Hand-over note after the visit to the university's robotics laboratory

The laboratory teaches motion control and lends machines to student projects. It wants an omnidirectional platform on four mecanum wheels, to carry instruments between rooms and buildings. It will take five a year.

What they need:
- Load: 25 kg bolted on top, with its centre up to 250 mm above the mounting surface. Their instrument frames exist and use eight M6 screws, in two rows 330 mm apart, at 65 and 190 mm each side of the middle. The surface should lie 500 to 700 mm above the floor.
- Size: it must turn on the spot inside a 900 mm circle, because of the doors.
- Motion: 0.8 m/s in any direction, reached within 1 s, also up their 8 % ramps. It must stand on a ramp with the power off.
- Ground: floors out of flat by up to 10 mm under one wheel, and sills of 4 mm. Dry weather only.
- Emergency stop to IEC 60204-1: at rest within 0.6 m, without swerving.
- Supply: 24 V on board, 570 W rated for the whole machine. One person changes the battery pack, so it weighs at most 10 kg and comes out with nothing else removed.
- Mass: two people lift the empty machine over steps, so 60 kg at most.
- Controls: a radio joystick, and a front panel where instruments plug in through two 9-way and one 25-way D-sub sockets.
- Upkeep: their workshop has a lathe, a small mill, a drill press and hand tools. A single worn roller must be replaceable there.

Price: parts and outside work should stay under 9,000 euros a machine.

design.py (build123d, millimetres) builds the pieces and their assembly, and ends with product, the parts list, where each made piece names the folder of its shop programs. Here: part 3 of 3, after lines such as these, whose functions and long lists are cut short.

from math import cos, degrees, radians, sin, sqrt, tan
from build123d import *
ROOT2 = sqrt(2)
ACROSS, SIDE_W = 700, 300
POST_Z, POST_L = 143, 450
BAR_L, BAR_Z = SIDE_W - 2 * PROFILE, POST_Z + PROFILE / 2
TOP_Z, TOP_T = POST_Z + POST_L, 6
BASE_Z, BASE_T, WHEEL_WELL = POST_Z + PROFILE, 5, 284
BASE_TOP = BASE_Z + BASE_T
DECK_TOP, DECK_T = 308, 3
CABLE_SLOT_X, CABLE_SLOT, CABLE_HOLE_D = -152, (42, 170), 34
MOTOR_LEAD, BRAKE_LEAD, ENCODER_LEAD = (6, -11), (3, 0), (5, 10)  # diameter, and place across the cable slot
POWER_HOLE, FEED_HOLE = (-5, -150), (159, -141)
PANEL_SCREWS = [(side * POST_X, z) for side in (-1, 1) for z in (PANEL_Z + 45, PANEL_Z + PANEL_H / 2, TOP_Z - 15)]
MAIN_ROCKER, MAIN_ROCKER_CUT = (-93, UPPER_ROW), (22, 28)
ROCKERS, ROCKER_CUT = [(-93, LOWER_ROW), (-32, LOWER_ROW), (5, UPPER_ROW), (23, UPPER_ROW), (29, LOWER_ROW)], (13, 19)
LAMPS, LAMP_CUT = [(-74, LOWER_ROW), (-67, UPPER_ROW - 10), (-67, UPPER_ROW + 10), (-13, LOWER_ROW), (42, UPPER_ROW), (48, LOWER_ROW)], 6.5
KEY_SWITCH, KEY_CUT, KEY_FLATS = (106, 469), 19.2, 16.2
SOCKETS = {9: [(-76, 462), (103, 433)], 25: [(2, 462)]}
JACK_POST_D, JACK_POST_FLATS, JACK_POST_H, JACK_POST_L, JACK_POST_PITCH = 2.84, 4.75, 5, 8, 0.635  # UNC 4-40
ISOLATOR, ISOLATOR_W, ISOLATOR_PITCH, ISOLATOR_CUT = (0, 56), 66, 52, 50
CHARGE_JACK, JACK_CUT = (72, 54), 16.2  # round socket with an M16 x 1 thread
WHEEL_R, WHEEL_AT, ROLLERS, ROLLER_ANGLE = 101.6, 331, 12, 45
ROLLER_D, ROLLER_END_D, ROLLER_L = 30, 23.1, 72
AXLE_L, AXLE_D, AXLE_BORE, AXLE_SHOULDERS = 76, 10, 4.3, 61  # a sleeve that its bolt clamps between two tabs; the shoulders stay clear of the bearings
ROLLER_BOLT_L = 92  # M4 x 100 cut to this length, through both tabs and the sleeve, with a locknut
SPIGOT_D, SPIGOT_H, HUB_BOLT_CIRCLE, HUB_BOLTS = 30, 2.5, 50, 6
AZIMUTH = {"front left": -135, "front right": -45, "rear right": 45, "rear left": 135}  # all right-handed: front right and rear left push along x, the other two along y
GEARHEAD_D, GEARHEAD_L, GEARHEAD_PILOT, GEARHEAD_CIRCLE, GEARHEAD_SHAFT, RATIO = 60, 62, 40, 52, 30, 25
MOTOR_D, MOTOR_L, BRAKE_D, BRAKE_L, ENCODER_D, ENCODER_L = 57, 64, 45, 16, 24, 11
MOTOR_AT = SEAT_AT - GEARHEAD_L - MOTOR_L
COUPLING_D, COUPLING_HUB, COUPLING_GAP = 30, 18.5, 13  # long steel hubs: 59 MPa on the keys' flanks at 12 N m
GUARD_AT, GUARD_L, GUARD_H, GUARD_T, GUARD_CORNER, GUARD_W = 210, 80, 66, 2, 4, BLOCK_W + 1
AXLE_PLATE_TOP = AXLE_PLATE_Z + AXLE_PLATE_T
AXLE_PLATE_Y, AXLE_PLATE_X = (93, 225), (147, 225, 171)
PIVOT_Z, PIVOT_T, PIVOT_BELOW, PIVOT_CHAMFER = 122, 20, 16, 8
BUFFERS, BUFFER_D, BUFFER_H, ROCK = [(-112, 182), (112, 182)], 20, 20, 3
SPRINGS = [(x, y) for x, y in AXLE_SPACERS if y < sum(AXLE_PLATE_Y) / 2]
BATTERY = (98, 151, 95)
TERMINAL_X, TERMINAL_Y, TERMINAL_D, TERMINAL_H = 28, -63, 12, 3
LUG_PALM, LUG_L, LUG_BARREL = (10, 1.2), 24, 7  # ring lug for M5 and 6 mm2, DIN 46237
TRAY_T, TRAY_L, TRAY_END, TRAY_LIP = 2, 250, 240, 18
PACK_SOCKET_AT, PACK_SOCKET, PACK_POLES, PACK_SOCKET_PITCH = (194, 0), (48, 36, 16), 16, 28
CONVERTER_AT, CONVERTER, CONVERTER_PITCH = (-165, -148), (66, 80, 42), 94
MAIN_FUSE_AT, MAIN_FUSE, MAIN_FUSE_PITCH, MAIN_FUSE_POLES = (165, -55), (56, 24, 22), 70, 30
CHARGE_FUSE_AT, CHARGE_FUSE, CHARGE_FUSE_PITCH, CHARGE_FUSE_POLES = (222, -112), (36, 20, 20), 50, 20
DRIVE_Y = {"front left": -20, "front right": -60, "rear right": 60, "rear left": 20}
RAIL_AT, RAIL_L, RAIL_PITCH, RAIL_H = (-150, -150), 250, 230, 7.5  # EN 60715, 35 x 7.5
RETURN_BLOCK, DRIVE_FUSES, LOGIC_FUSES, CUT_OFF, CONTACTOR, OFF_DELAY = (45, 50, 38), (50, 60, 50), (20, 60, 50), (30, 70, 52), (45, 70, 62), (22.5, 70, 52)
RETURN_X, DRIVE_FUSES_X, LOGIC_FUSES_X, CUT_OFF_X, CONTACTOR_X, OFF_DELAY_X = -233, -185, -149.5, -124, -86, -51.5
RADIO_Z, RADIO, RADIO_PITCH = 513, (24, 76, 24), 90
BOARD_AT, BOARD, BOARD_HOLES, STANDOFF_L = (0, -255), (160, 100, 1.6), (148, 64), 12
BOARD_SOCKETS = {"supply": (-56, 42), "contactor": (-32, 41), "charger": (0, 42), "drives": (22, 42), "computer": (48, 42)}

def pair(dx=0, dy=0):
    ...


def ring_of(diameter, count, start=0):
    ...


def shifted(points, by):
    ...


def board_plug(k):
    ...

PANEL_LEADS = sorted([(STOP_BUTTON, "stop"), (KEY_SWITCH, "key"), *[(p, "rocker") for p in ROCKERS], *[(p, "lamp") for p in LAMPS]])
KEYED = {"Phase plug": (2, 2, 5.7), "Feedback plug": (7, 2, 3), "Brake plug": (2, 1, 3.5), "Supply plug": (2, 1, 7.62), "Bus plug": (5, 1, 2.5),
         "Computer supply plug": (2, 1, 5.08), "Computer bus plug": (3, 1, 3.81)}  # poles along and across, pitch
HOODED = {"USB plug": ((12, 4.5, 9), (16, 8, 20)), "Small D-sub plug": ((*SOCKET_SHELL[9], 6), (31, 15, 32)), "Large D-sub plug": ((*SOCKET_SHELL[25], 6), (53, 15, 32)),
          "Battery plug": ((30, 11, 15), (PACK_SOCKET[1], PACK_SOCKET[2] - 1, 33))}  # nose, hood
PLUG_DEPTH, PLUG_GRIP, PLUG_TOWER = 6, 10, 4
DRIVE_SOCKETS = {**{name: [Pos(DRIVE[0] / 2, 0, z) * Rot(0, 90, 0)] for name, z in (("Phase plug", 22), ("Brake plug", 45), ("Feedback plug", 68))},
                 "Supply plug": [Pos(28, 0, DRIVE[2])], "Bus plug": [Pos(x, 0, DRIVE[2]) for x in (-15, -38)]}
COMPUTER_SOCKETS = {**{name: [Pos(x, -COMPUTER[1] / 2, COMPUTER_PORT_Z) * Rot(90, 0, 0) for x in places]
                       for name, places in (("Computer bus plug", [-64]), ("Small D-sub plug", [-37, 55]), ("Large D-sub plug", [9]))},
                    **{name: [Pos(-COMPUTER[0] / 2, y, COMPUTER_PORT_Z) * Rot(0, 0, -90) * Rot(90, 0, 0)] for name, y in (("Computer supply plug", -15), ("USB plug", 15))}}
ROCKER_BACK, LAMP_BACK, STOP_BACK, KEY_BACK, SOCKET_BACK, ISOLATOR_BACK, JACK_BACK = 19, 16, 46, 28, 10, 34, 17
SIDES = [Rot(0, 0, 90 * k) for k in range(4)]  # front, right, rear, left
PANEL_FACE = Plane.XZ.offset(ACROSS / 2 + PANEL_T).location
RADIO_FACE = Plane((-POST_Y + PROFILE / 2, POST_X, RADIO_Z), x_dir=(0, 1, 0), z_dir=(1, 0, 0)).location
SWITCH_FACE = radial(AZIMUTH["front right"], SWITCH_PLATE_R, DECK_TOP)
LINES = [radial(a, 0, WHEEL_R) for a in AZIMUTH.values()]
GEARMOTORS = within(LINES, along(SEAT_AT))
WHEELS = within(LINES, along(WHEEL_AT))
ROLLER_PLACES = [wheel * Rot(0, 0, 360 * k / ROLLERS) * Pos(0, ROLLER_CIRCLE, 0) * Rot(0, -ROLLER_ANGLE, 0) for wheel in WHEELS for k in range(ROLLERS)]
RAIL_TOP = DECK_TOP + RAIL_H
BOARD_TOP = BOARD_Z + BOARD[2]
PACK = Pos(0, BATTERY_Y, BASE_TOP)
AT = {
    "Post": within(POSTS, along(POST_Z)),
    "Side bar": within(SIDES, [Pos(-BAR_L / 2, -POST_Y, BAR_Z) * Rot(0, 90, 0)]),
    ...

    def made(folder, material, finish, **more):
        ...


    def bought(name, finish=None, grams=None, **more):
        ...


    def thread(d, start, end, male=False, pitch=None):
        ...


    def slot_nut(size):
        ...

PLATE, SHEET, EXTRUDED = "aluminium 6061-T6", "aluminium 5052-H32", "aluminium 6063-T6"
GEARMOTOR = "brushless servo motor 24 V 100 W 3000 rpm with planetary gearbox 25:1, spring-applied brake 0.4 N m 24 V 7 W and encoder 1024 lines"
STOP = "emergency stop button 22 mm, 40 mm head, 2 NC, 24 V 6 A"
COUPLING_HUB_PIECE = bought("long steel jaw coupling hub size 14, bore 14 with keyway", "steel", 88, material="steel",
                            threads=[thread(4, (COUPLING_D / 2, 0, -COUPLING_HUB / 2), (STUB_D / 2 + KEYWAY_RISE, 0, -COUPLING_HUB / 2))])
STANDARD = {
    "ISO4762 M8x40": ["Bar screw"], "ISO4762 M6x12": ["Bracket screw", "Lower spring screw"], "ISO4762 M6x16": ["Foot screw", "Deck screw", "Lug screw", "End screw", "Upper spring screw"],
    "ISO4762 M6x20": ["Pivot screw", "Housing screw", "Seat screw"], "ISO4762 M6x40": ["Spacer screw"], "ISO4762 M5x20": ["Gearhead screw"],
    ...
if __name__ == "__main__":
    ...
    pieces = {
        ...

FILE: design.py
        "Panel": made("panel", SHEET, "white paint"),
        "Switch plate": made("switch_plate", SHEET, "aluminium"),
        "Axle plate": made("axle_plate", PLATE, "aluminium"),
        "Axle spacer": made("axle_spacer", PLATE, "aluminium"),
        "Pivot block": made("pivot_block", PLATE, "aluminium"),
        "Pivot lug": made("pivot_lug", PLATE, "aluminium"),
        "Pivot pin": made("pivot_pin", "stainless steel 303", "stainless steel"),
        "Rocker spring": made("rocker_spring", "spring steel", "zinc steel"),
        "Bearing housing": made("bearing_housing", PLATE, "aluminium"),
        "Bearing spacer": made("bearing_spacer", PLATE, "aluminium"),
        "Bearing cap": made("bearing_cap", SHEET, "aluminium"),
        "Wheel shaft": made("wheel_shaft", "steel C45", "blackened steel"),
        "Motor seat": made("motor_seat", PLATE, "aluminium"),
        "Coupling guard": made("coupling_guard", SHEET, "black paint"),
        "Hub": made("hub", PLATE, "aluminium"),
        "Side plate": made("side_plate", SHEET, "aluminium"),
        "Roller core": made("roller_core", PLATE, "aluminium"),
        "Roller tread": made("roller_tread", "rubber NR", "#a9a397 rubber"),
        "Roller axle": made("roller_axle", PLATE, "aluminium"),
        "Battery tray": made("battery_tray", SHEET, "aluminium"),
        "Tray button": made("tray_button", PLATE, "aluminium"),
        "Tray guide": made("tray_guide", "acetal (POM)", "black plastic"),
        "Battery clamp": made("battery_clamp", SHEET, "aluminium"),
        "Battery pad": made("battery_pad", "foam", "black foam"),
        "Side pad": made("side_pad", "foam", "black foam"),
        "Supervisor board": made("supervisor_board", "FR4", "green plastic"),
        **{name: bought(standard, "zinc steel" if standard.startswith(("ISO4762", "ISO7380", "ISO10642")) else None) for standard, names in STANDARD.items() for name in names},
        "Panel screw": bought("ISO7380 M5x10", "white paint"),
        "Hub screw": bought("ISO7380 M5x16", "blackened steel"),
        "Roller screw": bought(f"socket head screw ISO 4762 M4 x 100, cut to {ROLLER_BOLT_L}", "zinc steel", 10, material="steel", threads=[thread(4, (0, 0, -80), (0, 0, -ROLLER_BOLT_L), male=True)]),
        "Isolator screw": bought("ISO4762 M4x16", "blackened steel"),
        "Corner bracket": bought("cast corner bracket 28 x 28 for slot 8", "aluminium", 20, material="aluminium"),
        "Post nut": slot_nut(6), "Bar nut": slot_nut(6), "Panel nut": slot_nut(5),
        "Rest pin": bought("spring pin ISO 8752 4 x 24", "blackened steel", 1.5, material="spring steel"),
        "Pivot bush": bought("sintered bronze flanged bush 12 x 16 x 20", "bronze", 14, material="sintered bronze"),
        "Buffer": bought("rubber buffer 20 x 20 with M6 stud", "black rubber", 12, material="rubber", threads=[thread(6, (0, 0, 0), (0, 0, 15), male=True)]),
        "Circlip": bought("circlip DIN 471 15 x 1", "blackened steel", 1, material="spring steel", flexible=True),
        "Wheel key": bought("parallel key DIN 6885 A 5 x 5 x 32", "steel", 6, material="steel"),
        "Coupling key": bought("parallel key DIN 6885 A 5 x 5 x 20", "steel", 4, material="steel"),
        "Roller spacer": bought("self-retaining nylon spacer for 8 mm shaft, 10 x 2", "white plastic", 0.1, material="PA6"),
        **{name: bought("thick washer 6.6 x 22 x 3", "blackened steel", 8, material="steel") for name in ("End washer", "Spring seat")},
        "Bearing shim": bought("bearing shim ring 28 x 34.8 x 1, from a set in steps of 0.1", "steel", 2.6, material="steel"),
        "Pull handle": bought("bridge handle, holes 94 apart for M5, 500 N", "black plastic", 32, material="PA6-GF30"),
        "Strap handle": bought("flat strap handle with steel core, holes 160 apart for M5, 25 kg", "black plastic", 45, material="PVC"),
        "Motor coupling hub": COUPLING_HUB_PIECE, "Wheel coupling hub": COUPLING_HUB_PIECE,
        "Spider": bought("jaw coupling spider size 14, 98 Shore A, 12.5 N m", "red plastic", 5, material="TPU"),
        "Gearhead": bought(GEARMOTOR, "steel", 650, material="steel", threads=[thread(5, (x, y, 0), (x, y, -10)) for x, y in ring_of(GEARHEAD_CIRCLE, 4, 45)]),
        "Gearhead output": bought(GEARMOTOR, "steel", 250, material="steel"),

        "Motor stator": bought(GEARMOTOR, "black paint", 560, material="steel"),
        "Motor rotor": bought(GEARMOTOR, "steel", 220, material="steel"),
        "Brake": bought(GEARMOTOR, "black paint", 130, material="steel"),
        "Encoder": bought(GEARMOTOR, "black plastic", 10),
        "Battery": bought("sealed lead battery 12 V 15 Ah with M5 terminals, 151 x 98 x 95", "#1c1c20 plastic", 4000,
                          threads=[thread(5, (x, TERMINAL_Y, BATTERY[2] + TERMINAL_H), (x, TERMINAL_Y, BATTERY[2] + TERMINAL_H - 9)) for x in (-TERMINAL_X, TERMINAL_X)]),
        "Ring lug": bought("insulated copper ring lug M5 for 6 mm2, 50 A", "#d8b828 plastic", 3, material="copper"),
        "Battery link": bought("tinned copper cell link 10 x 1.2, holes 42 apart, 60 A", "zinc steel", 5, material="copper"),
        "Terminal cap": bought("rubber terminal cap for M5", "black rubber", 2, material="rubber"),
        "Pack socket": bought("two-pole battery connector 50 A, fixed half", "#b02828 plastic", 40, material="PC"),
        "Battery plug": bought("two-pole battery plug 50 A for 6 mm2", "#b02828 plastic", 40, material="PC"),
        "Converter": bought("DC-DC converter 24 V to 12 V 60 W", "#5a8fdc paint", 260),
        "Main fuse": bought("MIDI fuse holder with fuse 40 A 32 V", "black plastic", 50),
        "Charge fuse": bought("blade fuse holder with fuse 5 A 32 V", "black plastic", 20),
        "Base edging": bought("rubber edge grommet 42 x 170 for 5 mm plate", "black rubber", 10, material="rubber"),
        "Cable entry": bought("split rubber cable entry 42 x 170 with strain relief for 12 leads", "black rubber", 28, material="rubber"),
        "Grommet": bought("rubber grommet 34 for 3 mm sheet", "black rubber", 3, material="rubber"),
        "Servo drive": bought("brushless servo drive 24 V 6 A, 15 A peak, CAN, logic from either supply, timed safe stop 1 and safe torque off, brake output 0.5 A", "#23283c paint", 240),
        **{name: bought(f"keyed latching plug, {columns * rows} poles at {pitch} mm, {amps} A a pin", f"{colour} plastic", 1 + round(columns * rows * pitch / 8), material="PA6")
           for (name, (columns, rows, pitch)), (amps, colour) in zip(KEYED.items(), ((23, "black"), (5, "black"), (8, "green"), (20, "green"), (3, "white"), (12, "green"), (8, "green")))},
        "Computer": bought("fanless computer 12 V 20 W with CAN", "black paint", 800),
        "USB plug": bought("USB plug, type A", "white plastic", 5, material="PA6"),
        "Small D-sub plug": bought("D-sub plug 9 ways with latching hood", "grey plastic", 14, material="PA6"),
        "Large D-sub plug": bought("D-sub plug 25 ways with latching hood", "grey plastic", 24, material="PA6"),
        "Radio": bought("USB radio module 2.4 GHz 5 V 1 W", "black plastic", 40),
        "Rail": bought("mounting rail EN 60715 35 x 7.5 x 250", "zinc steel", 81, material="steel"),
        "Return block": bought("rail distribution block 10 ways 80 A", "#2b4fb0 plastic", 60, material="PA6"),
        "Drive fuses": bought("rail fuse block with 4 blade fuses 15 A and one 1 A, 32 V", "#b02828 plastic", 100, material="PA6"),
        "Logic fuses": bought("rail fuse block with 2 blade fuses 5 A 32 V", "grey plastic", 30, material="PA6"),
        "Battery cut-off": bought("rail low-voltage disconnect 24 V 65 A, off under 21 V, on over 24 V, with remote input, 1 mA when off", "#2b4fb0 plastic", 120, material="PA6"),
        "Contactor": bought("rail contactor 63 A DC with mirror contact, coil 24 V 4 W", "grey plastic", 280, material="PA6"),
        "Off-delay unit": bought("rail off-delay unit with capacitor store for a contactor coil of 24 V 4 W, 1.5 s", "grey plastic", 90, material="PA6"),
        "Charge jack": bought("round charging socket M16, 3 shrouded female contacts, 7 A", "black plastic", 12, threads=[thread(16, (0, 0, 0), (0, 0, -11), male=True, pitch=1)]),
        "Jack nut": bought("panel nut M16 x 1", "chrome", 3, threads=[thread(16, (0, 0, 0), (0, 0, 3), pitch=1)]),
        "Isolator": bought("rotary battery isolator switch 48 V 100 A", "black plastic", 170),
        "Main rocker": bought("snap-in rocker switch 22 x 28, 24 V 16 A", "black plastic", 12, material="PA6"),
        "Rocker switch": bought("snap-in rocker switch 13 x 19, 24 V 6 A", "black plastic", 5, material="PA6"),
        "Lamp": bought("snap-in panel LED 6.5 mm with resistor, 24 V 10 mA", "#5a1c1c plastic", 2, material="PA6"),
        "Stop button body": bought(STOP, "#f2d24a plastic", 40, threads=[thread(22, (0, 0, 0), (0, 0, -16), male=True, pitch=1)]),
        "Stop button head": bought(STOP, "#f04a14 plastic", 15),
        "Stop button nut": bought("panel nut M22 x 1", "black plastic", 3, threads=[thread(22, (0, 0, 0), (0, 0, 6), pitch=1)]),
        "Key switch": bought("key switch 19 mm, spring return, 24 V 2 A", "chrome", 45, threads=[thread(19, (0, 0, 0), (0, 0, 6 - KEY_BACK), male=True, pitch=1)]),
        "Key switch nut": bought("panel nut M19 x 1", "chrome", 5, threads=[thread(19, (0, 0, 0), (0, 0, 4), pitch=1)]),
        "Small socket": bought("D-sub socket 9 ways", "zinc steel", 10),
        "Large socket": bought("D-sub socket 25 ways", "zinc steel", 14),
        "Jack post": bought("D-sub jack post UNC 4-40 x 8", "zinc steel", 1, material="steel", threads=[thread(JACK_POST_D, (0, 0, 0), (0, 0, -JACK_POST_L), male=True, pitch=JACK_POST_PITCH)]),
        "Socket nut": bought("small nut UNC 4-40", "zinc steel", 0.2, material="steel", threads=[thread(JACK_POST_D, (0, 0, 0), (0, 0, 1.6), pitch=JACK_POST_PITCH)]),
    }

    # ------------------------------------------------------------ bodies, joins and joints

    def batch(name, k=0, size=1):
        """The k-th run of so many copies."""
        return [f"{name}-{k * size + i + 1}" for i in range(size)]

    def every(name):
        return batch(name, 0, len(AT[name]))

    def each(k, **sizes):
        return [copy for name, size in sizes.items() for copy in batch(name.replace("_", " "), k, size)]

    def way(place, z=1):
        return [round(z * v, 6) for v in Plane(place).z_dir]

    def spot(place, *point):
        return list((place * Pos(*point or (0, 0, 0))).position)

    def side_plates(k):
        return batch("Side plate", k, 2)

    def drive_case(k):
        return each(k, Bearing_housing=1, Wheel_bearing_outer=2, Bearing_shim=1, Bearing_cap=1, Cap_screw=4, Motor_seat=1, Gearhead=1, Motor_stator=1, Brake=1, Encoder=1,
                    Gearhead_screw=4, Housing_screw=4, Seat_screw=2, Housing_dowel=2, Seat_dowel=2, Coupling_guard=1, Guard_screw=2)

    bodies = {"frame": [], "rear axle": ["Axle plate-2", *every("Pivot block"), *every("Pivot bush"), *every("Pivot screw"), *every("Pivot dowel"), *batch("Spring seat", 0, 2), *every("Lower spring screw"),
                                         *drive_case(2), *drive_case(3)]}
    joints = [{"name": "rocker", "type": "hinge", "on": "frame", "moves": "rear axle", "at": [0, sum(AXLE_PLATE_Y) / 2, PIVOT_Z], "axis": [0, 1, 0],
               "range": [-ROCK, ROCK], "holds_by": "load"}]  # uneven ground under the rear wheels swings it against its springs
    joins, couples, drives = [[pad, "Battery clamp-1", "glue"] for pad in ("Battery pad-1", *every("Side pad"))], [], []
    for k, name in enumerate(AZIMUTH):
        n, wheel, rotor, carrier = k + 1, f"{name} wheel", f"{name} rotor", "rear axle" if "rear" in name else "frame"
        bodies[wheel] = side_plates(k) + each(k, Hub=1, Hub_dowel=4, Hub_screw=2 * HUB_BOLTS, End_washer=1, End_screw=1, Wheel_shaft=1, Wheel_bearing_inner=2, Bearing_spacer=1, Circlip=1, Wheel_key=1, Coupling_key=1,
                                              Motor_coupling_hub=1, Wheel_coupling_hub=1, Spider=1, Coupling_screw=2, Gearhead_output=1,
                                              Roller_axle=ROLLERS, Roller_bearing_inner=2 * ROLLERS, Roller_spacer=2 * ROLLERS, Roller_screw=ROLLERS, Roller_nut=ROLLERS)
        bodies[rotor] = [f"Motor rotor-{n}"]
        joints += [{"name": body, "type": "hinge", "on": carrier, "moves": body, "at": spot(place), "axis": way(place)} for body, place in ((wheel, WHEELS[k]), (rotor, GEARMOTORS[k] * Pos(0, 0, -GEARHEAD_L - MOTOR_L / 2)))]
        couples.append({"follows": rotor, "drive": wheel, "ratio": RATIO, "between": [f"Motor rotor-{n}", f"Gearhead output-{n}"], "unit": True})
        drives.append({"joint": wheel, "by": [f"Motor stator-{n}", f"Motor rotor-{n}"], "rated": 7, "peak": 12, "speed": 720, "brake": True})
        joins += [[ring, f"Wheel shaft-{n}", "press"] for ring in batch("Wheel bearing inner", k, 2)]
        joins += [[dowel, f"Axle plate-{k // 2 + 1}", "press"] for dowel in each(k, Housing_dowel=2, Seat_dowel=2)]
        joins += [[dowel, f"Hub-{n}", "press"] for dowel in each(k, Hub_dowel=4)]
        for i in range(k * ROLLERS, n * ROLLERS):
            roller = f"roller {i + 1}"
            bodies[roller] = each(i, Roller_core=1, Roller_tread=1, Roller_bearing_outer=2)
            joints.append({"name": roller, "type": "hinge", "on": wheel, "moves": roller, "at": spot(ROLLER_PLACES[i]), "axis": way(ROLLER_PLACES[i])})
            joins.append([f"Roller tread-{i + 1}", f"Roller core-{i + 1}", "overmould"])
            joins += [[ring, f"Roller core-{i + 1}", "press"] for ring in batch("Roller bearing outer", i, 2)]
            joins += [[ring, f"Roller axle-{i + 1}", "press"] for ring in batch("Roller spacer", i, 2)]
    RAIL_DEVICES = ["Return block-1", "Drive fuses-1", "Logic fuses-1", "Battery cut-off-1", "Contactor-1", "Off-delay unit-1"]
    STUDS = every("Clamp stud") + every("Pull stud") + every("Fuse stud") + every("Pack stud")
    SNAP_INS = ["Main rocker-1", *batch("Rocker switch", 0, len(ROCKERS)), *batch("Lamp", 0, len(LAMPS))]
    joins += [[bush, block, "press"] for bush, block in zip(every("Pivot bush"), every("Pivot block"))]
    joins += [[part, "Base plate-1", "press"] for part in every("Tray nut") + every("Base nut") + every("Lug dowel")]
    joins += [[dowel, "Axle plate-2", "press"] for dowel in every("Pivot dowel")]
    joins += [[nut, "Top plate-1", "press"] for nut in every("Payload nut")]
    joins += [[pin, post, "press"] for pin, post in zip(every("Rest pin"), every("Post"))]
    joins += [[stud, "Battery tray-1", "press"] for stud in STUDS]
    joins += [[stud, "Battery clamp-1", "press"] for stud in every("Strap stud")]
    joins += [[nut, "Deck-1", "press"] for nut in every("Deck nut") + every("Standoff")]
    joins += [[cap, screw, "press"] for cap, screw in zip(every("Terminal cap"), every("Terminal screw"))]
    joins += [[device, "Rail-1", "snap"] for device in RAIL_DEVICES]
    joins += [[part, "Panel-1", "snap"] for part in SNAP_INS]
    joins += [[plug, f"Servo drive-{k + 1}", "snap"] for k in range(4) for name, places in DRIVE_SOCKETS.items() for plug in batch(name, k, len(places))]
    joins += [[plug, "Computer-1", "snap"] for name in COMPUTER_SOCKETS for plug in every(name)]
    joins += [["Battery plug-1", "Pack socket-1", "snap"]]

    # ------------------------------------------------------------ order of assembly

    # Every screw without a locknut goes in with medium thread locker.
    UP, DOWN, FRONT, BACK, RIGHT = [0, 0, 1], [0, 0, -1], [0, -1, 0], [0, 1, 0], [1, 0, 0]

    def put(copies, direction=None, travel=30):
        copies = [copies] if isinstance(copies, str) else copies
        return {"put": copies, "from": direction, "travel": travel} if direction else {"put": copies}

    def group(name, *steps):
        return {"group": name, "steps": list(steps)}

    def one_by_one(name, numbers, travel=30):
        """Each copy comes along its own axis."""
        return [put(f"{name}-{i + 1}", way(AT[name][i]), travel) for i in numbers]

    def roller_steps(i):
        place, (inner, outer) = ROLLER_PLACES[i], (batch(f"Roller bearing {ring}", i, 2) for ring in ("inner", "outer"))
        return [group(f"roller {i + 1}", put(f"Roller core-{i + 1}"), put(f"Roller tread-{i + 1}", way(place), ROLLER_L + 5), put([inner[0], outer[0]], way(place), 10),
                      put(f"Roller axle-{i + 1}", way(place, -1), AXLE_L + 5), put([inner[1], outer[1]], way(place, -1), 15), *one_by_one("Roller spacer", (2 * i, 2 * i + 1), 5)),
                put(f"@roller {i + 1}", way(place * Rot(-90, 0, 0)), 50), *one_by_one("Roller screw", [i], ROLLER_BOLT_L + 5)]

    def wheel_steps(k, name):
        """The outer plate rides up to 1.5 off its seat on its dowels, which opens each fork by 1, while the rollers go in and their bolts find both tabs.

        Its screws are tightened next and the nuts last, each roller pushed toward the hub; the fingers spring by what the bends are off, 0.4 at most.
        """
        out, back, (inner, outer), rollers = way(LINES[k]), way(LINES[k], -1), side_plates(k), range(k * ROLLERS, (k + 1) * ROLLERS)
        return [group(f"{name} wheel", put(f"Hub-{k + 1}"), put(batch("Hub dowel", 2 * k, 2), back, 15), put(batch("Hub dowel", 2 * k + 1, 2), out, 15),
                      put(inner, back), put(batch("Hub screw", 2 * k, HUB_BOLTS), back), put(outer, out), *[step for i in rollers for step in roller_steps(i)],
                      put(batch("Hub screw", 2 * k + 1, HUB_BOLTS), out), *one_by_one("Roller nut", rollers, 15)),
                put(f"@{name} wheel", out, 120), put(f"End washer-{k + 1}", out, 50), put(f"End screw-{k + 1}", out, 60)]

    def drive_steps(k, name):
        n, out, back, keyward = k + 1, way(LINES[k]), way(LINES[k], -1), way(LINES[k] * Rot(0, 90, 0))
        bearings = list(zip(batch("Wheel bearing inner", k, 2), batch("Wheel bearing outer", k, 2)))
        return [group(f"{name} bearing unit", put(f"Bearing housing-{n}"),
                      group(f"{name} shaft", put(f"Wheel shaft-{n}"), put(list(bearings[0]), back, 40), put(f"Circlip-{n}", back),
                            put(list(bearings[1]), out, 70), put(f"Bearing spacer-{n}", out, 60), put([f"Wheel key-{n}", f"Coupling key-{n}"], keyward, 10)),
                      put(f"@{name} shaft", out, 70), put(f"Bearing shim-{n}", out, 70), put(f"Bearing cap-{n}", out, 70), put(batch("Cap screw", k, 4), out, 20),
                      put(f"Wheel coupling hub-{n}", back), put(f"Coupling screw-{2 * n}", keyward, 10)),
                put(f"@{name} bearing unit", DOWN), put(batch("Housing dowel", k, 2), UP), put(batch("Housing screw", k, 4), UP),
                group(f"{name} motor unit", put(each(k, Gearhead=1, Gearhead_output=1, Motor_stator=1, Motor_rotor=1, Brake=1, Encoder=1)), put(f"Motor seat-{n}", out, 40), put(batch("Gearhead screw", k, 4), out),
                      put(f"Motor coupling hub-{n}", out), put(f"Coupling screw-{2 * n - 1}", keyward, 10), put(f"Spider-{n}", out, 20)),
                {"put": [f"@{name} motor unit"], "path": [[COUPLING_GAP * v for v in back], [0, 0, -80]]}, put(batch("Seat dowel", k, 2), UP), put(batch("Seat screw", k, 2), UP),
                put(f"Coupling guard-{n}", DOWN, GUARD_H + 5), put(batch("Guard screw", k, 2), DOWN, 15)]

    def side_steps(k):
        right, left = (way(SIDES[k] * Rot(0, turn, 0)) for turn in (90, -90))
        return [group(f"side {k + 1}", put(f"Side bar-{k + 1}"), put(f"Bar nut-{3 * k + 1}", right, BAR_L), put(f"Bar nut-{3 * k + 2}", right, BAR_L), put(f"Bar nut-{3 * k + 3}", right, BAR_L),
                      put(f"Post-{2 * k + 1}", left), put(f"Post-{2 * k + 2}", right), *one_by_one("Bar screw", (2 * k, 2 * k + 1), 55)),
                put(f"@side {k + 1}", way(SIDES[k] * Rot(90, 0, 0)), 40)]

    def bracket_steps(numbers):
        return [step for i in numbers for step in (put(f"Post nut-{i + 1}", UP, POST_L), put(f"Corner bracket-{i + 1}", UP, POST_L),
                                                   {"put": [f"Bracket screw-{i + 1}"], "path": [[50 * v for v in way(AT["Bracket screw"][i])], [0, 0, POST_L]]})]

    corners, outward, inward = list(enumerate(AZIMUTH)), way(SWITCH_FACE), way(SWITCH_FACE, -1)
    order = [
        put("Base plate-1"), put(every("Tray nut") + every("Base nut"), DOWN, 10), put("Base edging-1", UP, 15),
        *[step for k in range(4) for step in side_steps(k)], put(every("Base screw"), UP),
        *bracket_steps(range(8)), put(every("Foot screw"), UP), *one_by_one("Rest pin", range(8)), *bracket_steps(range(8, 16)),
        group("front axle", put("Axle plate-1"), *[step for corner in corners[:2] for step in drive_steps(*corner)], put(every("Axle spacer"), UP)),
        put("@front axle", DOWN, 100), put(every("Spacer screw"), UP, 50),
        put(every("Pivot lug"), DOWN), put(every("Lug dowel"), UP), put(every("Lug screw"), UP), put(every("Buffer"), DOWN), put(every("Buffer nut"), UP),
        put(batch("Spring seat", 1, 2), DOWN), put(every("Upper spring screw"), DOWN), put(every("Spring nut"), UP),
        group("rear axle", put("Axle plate-2"), put(every("Pivot block"), DOWN), put(every("Pivot dowel"), UP), put(every("Pivot screw"), UP), *one_by_one("Pivot bush", range(2)),
              *[step for corner in corners[2:] for step in drive_steps(*corner)],
              put(batch("Spring seat", 0, 2), UP), put(every("Lower spring screw"), UP), put(every("Rocker spring"), UP)),
        # Two clamps draw the axle up against its springs, 460 N in all, until the pins are in.
        put("@rear axle", DOWN, 100), {"put": ["Pivot pin-1"], "path": [[0, -90, 0], [0, 0, 80]]}, put("Pivot pin-2", BACK, 140), put(every("Pin screw"), DOWN),
        *[step for corner in corners for step in wheel_steps(*corner)],
        put(every("Tray button"), UP), put(every("Button screw"), UP), put(every("Tray guide"), UP), put(every("Guide screw"), UP), put("Converter-1", UP), put(every("Base ear screw"), UP),
        group("deck", put("Deck-1"), put(every("Deck nut") + every("Standoff"), DOWN, 15), put(["Cable entry-1", *every("Grommet")], UP, 15),
              group("switch plate", put("Switch plate-1"), put(["Isolator-1", "Charge jack-1"], outward, 40), put(every("Isolator screw"), outward), put([*every("Isolator nut"), "Jack nut-1"], inward, 15)),
              put("@switch plate", UP), put([*batch("Servo drive", 0, 4), "Computer-1", "Rail-1", "Charge fuse-1", "Supervisor board-1"], UP),
              put(every("Deck ear screw") + every("Board screw"), UP, 12), put(RAIL_DEVICES, UP)),
        put("@deck", UP, 300), put(every("Deck screw"), UP),
        *[{"put": batch("Deck locknut", k, 2), "path": [[0, 0, -30], [60 * v for v in way(side * Rot(90, 0, 0))]]} for k, side in enumerate(SIDES)],
        *[step for name in (*DRIVE_SOCKETS, *COMPUTER_SOCKETS) for step in one_by_one(name, range(len(AT[name])), 14)],
        *[put(nut, UP, POST_L) for nut in every("Panel nut")],
        put("Radio-1", way(RADIO_FACE)), put(every("Panel screw")[len(PANEL_SCREWS):], way(RADIO_FACE)),
        group("panel", put("Panel-1"), put(SNAP_INS, FRONT), put(["Stop button body-1", "Stop button head-1"], FRONT, 55), put("Key switch-1", FRONT, 35),
              put(["Stop button nut-1", "Key switch nut-1"], BACK, 55), put(["Small socket-1", "Small socket-2", "Large socket-1"], FRONT), put(every("Jack post"), FRONT), put(every("Socket nut"), BACK)),
        put("@panel", FRONT, 60), put(every("Panel screw")[:len(PANEL_SCREWS)], FRONT),
        group("top", put("Top plate-1"), put(every("Payload nut"), DOWN, 10)), put("@top", UP), put(every("Top screw"), UP, 35),
        # The pack goes in last, as it does when it is changed: flat on the base plate, between the guides and under its two buttons; then two screws through the deck's window, one plug.
        group("pack", put("Battery tray-1"), put(STUDS, DOWN), put("Battery-1", UP), put("Battery-2", UP),
              group("clamp", put("Battery clamp-1"), put(every("Strap stud"), DOWN, 110), put("Battery pad-1", DOWN, 110), *one_by_one("Side pad", range(2))),
              put("@clamp", UP, 110), put(every("Clamp nut"), UP, 15), put(["Pull handle-1", "Strap handle-1"], UP), put(every("Handle nut"), UP, 45),
              put(["Main fuse-1", "Pack socket-1"], UP), put(every("Fuse nut") + every("Pack nut"), UP, 15),
              put([*every("Ring lug"), "Battery link-1"], UP), put(every("Terminal screw"), UP), put(every("Terminal cap"), UP)),
        put("@pack", RIGHT, (ACROSS + TRAY_L) / 2 + 10), put(every("Tray screw"), UP), put("Battery plug-1", RIGHT, 40),
    ]

    # ------------------------------------------------------------ cables

    def cable(d, colour, *corners, bend=30, start="frame"):
        """A lead through these corners, each rounded as widely as its legs and the bend allow."""
        points = [Vector(c) for c in corners]
        legs = [b - a for a, b in zip(points, points[1:])]
        ways = [leg.normalized() for leg in legs]
        slopes = [0, *[tan(radians(a.get_angle(b)) / 2) for a, b in zip(ways, ways[1:])], 0]
        radii = [(leg.length - 1) / (a + b) for leg, a, b in zip(legs, slopes, slopes[1:])]
        through = [[start, list(points[0]), list(ways[0])]]
        for k in range(1, len(legs)):
            back = slopes[k] * min(bend, radii[k - 1], radii[k])
            body = start if k == 1 else "frame"
            through += [[body, list(points[k] - ways[k - 1] * back), list(ways[k - 1])], [body, list(points[k] + ways[k] * back), list(ways[k])]]
        return {"d": d, "finish": f"{colour} plastic", "through": [*through, ["frame", list(points[-1]), list(ways[-1])]]}

    def over(point, z):
        return (point[0], point[1], z)

    def arch(d, colour, a, b, z, *between):
        """From one upright terminal over to another."""
        return cable(d, colour, a, over(a, z), *[over(p, z) for p in between], over(b, z), b, bend=40)

    def plug_end(name, k=0, beyond=0, aside=0):
        return tuple(spot(AT[name][k], aside, 0, (PLUG_GRIP if name in KEYED else HOODED[name][1][2]) + beyond))

    def on_pack(x, y, z):
        return tuple(spot(PACK, x, y, z))

    def rail_terminal(x, size, dx, dy):
        return (x + dx, RAIL_AT[1] + dy, RAIL_TOP + size[2])

    def on_board(x, y, socket_height=7):
        return (BOARD_AT[0] + x, BOARD_AT[1] + y, BOARD_TOP + socket_height)

    def behind_switch_plate(place, depth, aside=0):
        return tuple(spot(SWITCH_FACE, place[0] + aside, place[1], -depth))

    def behind_panel(place, depth):
        return tuple(spot(PANEL_FACE, *place, -depth))

    minus, plus = ([tuple(spot(place, x, 0, LUG_BARREL / 2 - 0.5)) for x in (LUG_L, LUG_L + 24)] for place in AT["Ring lug"])
    pole_z, pack_z = minus[0][2], TRAY_T + PACK_SOCKET[2] / 2
    fuse_in, fuse_out = (on_pack(x, y, TRAY_T + MAIN_FUSE[2] + 6) for x, y in shifted(pair(MAIN_FUSE_POLES), MAIN_FUSE_AT))
    pack_minus, pack_plus = (on_pack(x - PACK_SOCKET[0] / 2, y, pack_z) for x, y in shifted(pair(dy=PACK_POLES), PACK_SOCKET_AT))
    plug_minus, plug_plus = ([plug_end("Battery plug", 0, beyond, side * PACK_POLES / 2) for beyond in (0, 30 + 4 * side)] for side in (-1, 1))
    charge_in, charge_out = ((x, y, DECK_TOP + CHARGE_FUSE[2] + 6) for x, y in shifted(pair(CHARGE_FUSE_POLES), CHARGE_FUSE_AT))
    drive_return, common_return = ([rail_terminal(RETURN_X, RETURN_BLOCK, dx, dy) for dx in (-18, -9, 0, 9, 18)] for dy in (16, -16))
    *drive_fuse, precharge_fuse = (rail_terminal(DRIVE_FUSES_X, DRIVE_FUSES, dx, 22) for dx in (-20, -10, 0, 10, 20))
    converter_fuse, board_fuse = (rail_terminal(LOGIC_FUSES_X, LOGIC_FUSES, dx, -22) for dx in (-5, 5))
    drive_feed, logic_feed = rail_terminal(DRIVE_FUSES_X, DRIVE_FUSES, 0, -22), rail_terminal(LOGIC_FUSES_X, LOGIC_FUSES, -4, 22)
    load, coil, line_loop, line = (rail_terminal(CONTACTOR_X, CONTACTOR, dx, dy) for dx, dy in ((-12, -26), (12, -26), (-4, 26), (12, 26)))
    delay_in, delay_out = (rail_terminal(OFF_DELAY_X, OFF_DELAY, 0, dy) for dy in (-26, 26))
    cut_off_in, cut_off_out, cut_off_minus, *remote = (rail_terminal(CUT_OFF_X, CUT_OFF, dx, dy) for dx, dy in ((-8, 30), (10, 20), (-10, -26), (4, -26), (9, -26)))
    converter_plus, converter_minus, converter_out = ((CONVERTER_AT[0] + 24, CONVERTER_AT[1] + dy, BASE_TOP + CONVERTER[2]) for dy in (-32, -20, 25))
    board_charger, board_drives, board_computer = (on_board(*BOARD_SOCKETS[name]) for name in ("charger", "drives", "computer"))
    board_precharge, board_coil = (on_board(BOARD_SOCKETS["contactor"][0] + dx, BOARD_SOCKETS["contactor"][1], 10) for dx in (-3, 1.5))
    board_plus, board_minus = (on_board(BOARD_SOCKETS["supply"][0] + dx, BOARD_SOCKETS["supply"][1], 12) for dx in (-2.54, 2.54))
    isolator_in, isolator_out = ([behind_switch_plate(ISOLATOR, depth, aside) for depth in (ISOLATOR_BACK, 100)] for aside in (13, -13))
    jack_plus, jack_minus, jack_interlock = ([behind_switch_plate(CHARGE_JACK, deep, aside) for deep in (JACK_BACK, depth)] for aside, depth in ((3.5, 40), (0, 140), (-3.5, 150)))
    front_to_back = sorted(range(4), key=lambda k: list(DRIVE_Y.values())[k])

    # Rails
    #   Battery, 24 V, 26 A rated and 43 A peak, in 6 mm2: two batteries in series on bolted lugs, main fuse 40 A, 50 A plug, isolator, the contactor's line side
    #     and the battery cut-off; all returns meet in the return block.
    #   Drives, 24 V 4 x 10 A peak: contactor 63 A, drive fuses 15 A, one red and one blue wire of 1.5 mm2 to each servo drive's 20 A plug.
    #   Logic, 24 V 2 x 5 A: battery cut-off, logic fuses, supervisor board (0.7 A with the coils and the drives' logic) and converter (1 A).
    #     The main rocker works the cut-off's remote input. With it off, or under 21 V, every load is parted from the batteries, and 1 mA flows.
    #   12 V 2 A: converter to computer.  5 V 0.5 A: the board's regulator for its controller; the computer's USB for the radio.
    #   Charging, 28.8 V 3 A: charge jack, charge fuse 5 A, the isolator's battery side, so that it charges with everything off.
    #     The charger's plug ties the jack's third contact to minus, which holds the stop relay off.
    # Motors: each on its own servo drive, by a 6 mm lead (three phases of 1.5 mm2, earth).  Encoders, with commutation tracks: to the same drive, by a 5 mm screened lead.
    # Brakes, 24 V 0.3 A: each on its drive's brake output, by a 3 mm lead. They close at the end of a stop, and at once when the drive rail drops.
    #   0.4 N m x 25 = 10 N m a wheel holds the loaded robot on a grade of 37% along x or y, and on a steeper one on a diagonal; the drives climb 26% along x or y at rated torque.
    # Bus: CAN from the computer to the board, and on with 24 V logic and the enable line from drive to drive; 120 ohms end it in the computer and in the last drive's spare plug.
    #   A TVS array (NUP2105L) guards both lines behind each of the board's two bus sockets.
    # The three panel sockets end at the computer.  The board measures the battery, and parks the robot and shuts the computer down at 22 V.
    # Stop, category 1 of IEC 60204-1: four equal brakes balance about the middle, but a lightly loaded wheel may slip under its brake, so the drives stop the robot first.
    #   Stop button, second contact: in series with the other pole of the board's self-holding relay and the enable line, the drives' safe stop 1. When that drops, each drive
    #     runs its wheel down to rest in the same 1 s, so the robot keeps its line and stands within 0.5 m; at 1.2 s each closes its brake and shuts its torque off.
    #   First contact: in series with the relay, its watchdog timer and the off-delay unit, which feeds the contactor's coil for 1.5 s more and then lets it open.
    #   Watchdog, main rocker and battery cut-off stop it in the same way, as the drives' logic also runs from their rail.
    #   Only the isolator, a blown fuse or a failed drive leave the stop to the brakes: 0.2 m on the level, with what slew uneven wheel loads cause.
    #   The mirror contact's two cores run on through the off-delay unit's spare terminals.
    #   The key starts only through the contactor's mirror contact, so never while that is welded.
    #   The board charges the drives' capacitors through 47 ohms and the 1 A fuse, reads that rail, and only then closes the contactor.
    # Rockers, lamps, key and stop button: to the board, each kind on another socket.  There are no fans.
    # The plugs on the board's sockets and on the cut-off, the lugs on the studs and the ties that bundle the leads aren't drawn
    cables = [
        cable(5.5, "red", *plus, over(fuse_in, pole_z), fuse_in),
        cable(5.5, "red", fuse_out, over(fuse_out, 245), (144, pack_plus[1], 245), (144, *pack_plus[1:]), pack_plus),
        cable(5.5, "blue", *minus, (132, minus[1][1], pole_z), (132, pack_minus[1], pole_z), (132, *pack_minus[1:]), pack_minus),
        cable(5.5, "red", *plug_plus, over(plug_plus[1], 262), over(FEED_HOLE, 262), over(FEED_HOLE, isolator_in[0][2]), isolator_in[0]),
        cable(5.5, "blue", *plug_minus, over(plug_minus[1], 240), (210, -120, 240), (POWER_HOLE[0] - 5, POWER_HOLE[1] - 4, 240), (POWER_HOLE[0] - 5, POWER_HOLE[1] - 4, 436),
              over(common_return[4], 436), common_return[4]),
        cable(5.5, "red", *isolator_out, (20, -124, 412), over(line, 412), line),
        arch(5.5, "red", load, drive_feed, 412, (-140, -160)),
        arch(5.5, "red", line_loop, cut_off_in, 404),
        arch(5.5, "red", cut_off_out, logic_feed, 394),
        arch(2.5, "blue", common_return[1], cut_off_minus, 392, (-190, -196)),
        arch(2.5, "red", board_fuse, board_plus, 400, (-130, -212)),
        arch(2.5, "blue", common_return[2], board_minus, 384, (-200, -222), (-100, -226)),
        arch(5, "grey", delay_in, board_coil, 404),
        arch(4, "grey", delay_out, coil, 400),
        arch(2.5, "red", precharge_fuse, board_precharge, 422),
        cable(2.5, "red", converter_fuse, over(converter_fuse, 420), (-220, -258, 420), (-220, -258, 262), over(converter_plus, 262), converter_plus),
        cable(2.5, "blue", common_return[0], over(common_return[0], 395), (-232, -246, 395), (-232, -246, 250), over(converter_minus, 250), converter_minus),
        cable(5.5, "red", isolator_in[0], over(charge_in, isolator_in[0][2] + 8), charge_in),
        cable(2.5, "red", *jack_plus, over(charge_out, jack_plus[0][2]), charge_out),
        cable(2.5, "blue", *jack_minus, (-10, -95, 444), (-70, -198, 444), over(common_return[3], 444), common_return[3]),
        cable(1.4, "white", *jack_interlock, over(board_charger, 375), board_charger),
        cable(5, "black", converter_out, over(converter_out, 255), (POWER_HOLE[0] + 5, POWER_HOLE[1] + 4, 255), (POWER_HOLE[0] + 5, POWER_HOLE[1] + 4, 345),
              plug_end("Computer supply plug", 0, 40), plug_end("Computer supply plug")),
        cable(4, "purple", board_computer, over(board_computer, 355), plug_end("Computer bus plug", 0, 60), plug_end("Computer bus plug")),
        arch(4, "purple", board_drives, plug_end("Bus plug", 2 * front_to_back[0] + 1), 452, (-120, -90)),
        *[arch(4, "purple", plug_end("Bus plug", 2 * a), plug_end("Bus plug", 2 * b + 1), 424) for a, b in zip(front_to_back, front_to_back[1:])],
        cable(4, "white", spot(RADIO_FACE, 0, -RADIO[1] / 2, 14), spot(RADIO_FACE, 0, -70, 14), (-255, 125, 385), plug_end("USB plug", 0, 100), plug_end("USB plug")),
    ]
    for rank, k in enumerate(front_to_back):
        name = list(AZIMUTH)[k]
        lane, carrier, side = DRIVE_Y[name], "rear axle" if "rear" in name else "frame", 1 if "right" in name else -1
        cables += [arch(3, "red", drive_fuse[rank], plug_end("Supply plug", k, aside=3.8), 418 + 5 * rank),
                   arch(3, "blue", drive_return[4 - rank], plug_end("Supply plug", k, aside=-3.8), 416 + 5 * rank)]
        for plug, (d, across), colour, radius, case, z in (("Phase plug", MOTOR_LEAD, "black", MOTOR_AT + 10, MOTOR_D, 151), ("Brake plug", BRAKE_LEAD, "grey", MOTOR_AT - BRAKE_L / 2, BRAKE_D, 157),
                                                           ("Feedback plug", ENCODER_LEAD, "blue", MOTOR_AT - BRAKE_L - ENCODER_L / 2, ENCODER_D, 163)):
            outlet, end, riser = spot(LINES[k], 0, case / 2, radius), plug_end(plug, k), CABLE_SLOT_X + across
            cables.append(cable(d, colour, outlet, over(outlet, z), (-65 + 40 * side, lane, z), (riser, lane, z), (riser, lane, end[2]), end, bend=22, start=carrier))
    for place, plug in zip(sorted(SOCKETS[9] + SOCKETS[25]), (("Small D-sub plug", 0), ("Large D-sub plug", 0), ("Small D-sub plug", 1))):
        cables.append(cable(6, "grey", behind_panel(place, SOCKET_BACK), behind_panel(place, 225), plug_end(*plug, 45), plug_end(*plug)))
    for side, colour, end in zip((-1, 1), ("red", "black"), remote):
        tag = (MAIN_ROCKER[0] + side * 1.2, MAIN_ROCKER[1] + side * 3.5)
        cables.append(cable(1.4, colour, behind_panel(tag, ROCKER_BACK), behind_panel(tag, 60), over(end, 450), end, bend=14))
    for k, (place, kind) in enumerate(PANEL_LEADS):
        back, (x, y) = {"rocker": ROCKER_BACK, "lamp": LAMP_BACK, "stop": STOP_BACK, "key": KEY_BACK}[kind], board_plug(k)
        for side, colour in ((-1, "white" if kind == "lamp" else "red"), (1, "black")):
            for row in (-1, 1) if kind == "stop" else (0,):
                tag, end = (place[0] + side * 1.2, place[1] + 3.5 * (side if kind == "rocker" else row)), on_board(x + side * 1.25, y + 1.5 * row)
                cables.append(cable(1.4, colour, behind_panel(tag, back), behind_panel(tag, back + 10 + (tag[1] - KEY_SWITCH[1]) / 4), over(end, 400), end, bend=14))

    # Along a diagonal all four wheels turn equally fast: two roll straight ahead, and the other two screw themselves along on their rollers.
    def drive_to(distance, seconds):
        turn = -degrees(distance / WHEEL_R)
        return {"move": {"roll": distance, "front left wheel": -turn, "rear right wheel": turn}, "seconds": seconds}

    product = {
        "name": "OmniRob omnidirectional mecanum platform",
        "yearly": 5,
        "pieces": pieces, "bodies": bodies, "joins": joins, "joints": joints, "couples": couples, "drives": drives, "cables": cables, "order": order,
        "stops": [{"joint": "rocker", "at": ROCK, "between": ["Axle plate-2", "Buffer-1"]}, {"joint": "rocker", "at": -ROCK, "between": ["Axle plate-2", "Buffer-2"]}],
        "springs": [{"copy": copy, "from": ["rear axle", [x, y, AXLE_PLATE_TOP]], "to": ["frame", [x, y, BASE_Z]]} for copy, (x, y) in zip(every("Rocker spring"), SPRINGS)],
        "tools": [{"on": "Top plate-1", "at": [0, 0, TOP_Z + TOP_T], "payload_kg": 25}],  # the middle of the eight M6 nuts that the load is bolted to
        "carries": [{"on": ["Top plate-1"], "newtons": 250}],
        "rolls": {"along": [1 / ROOT2, 1 / ROOT2, 0], "wheels": [[f"{name} wheel", *batch("Roller tread", k, ROLLERS)] for k, name in corners[1::2]]},
        "show": [drive_to(500, 1.8), drive_to(-400, 2.6), drive_to(0, 1.6)],
        "spec": {"grams": 45000, "size": [ACROSS, None, 600], "volts": 24, "watts": 570, "loads": [{"joint": "front left wheel", "newton_metres": 12}]},
    }
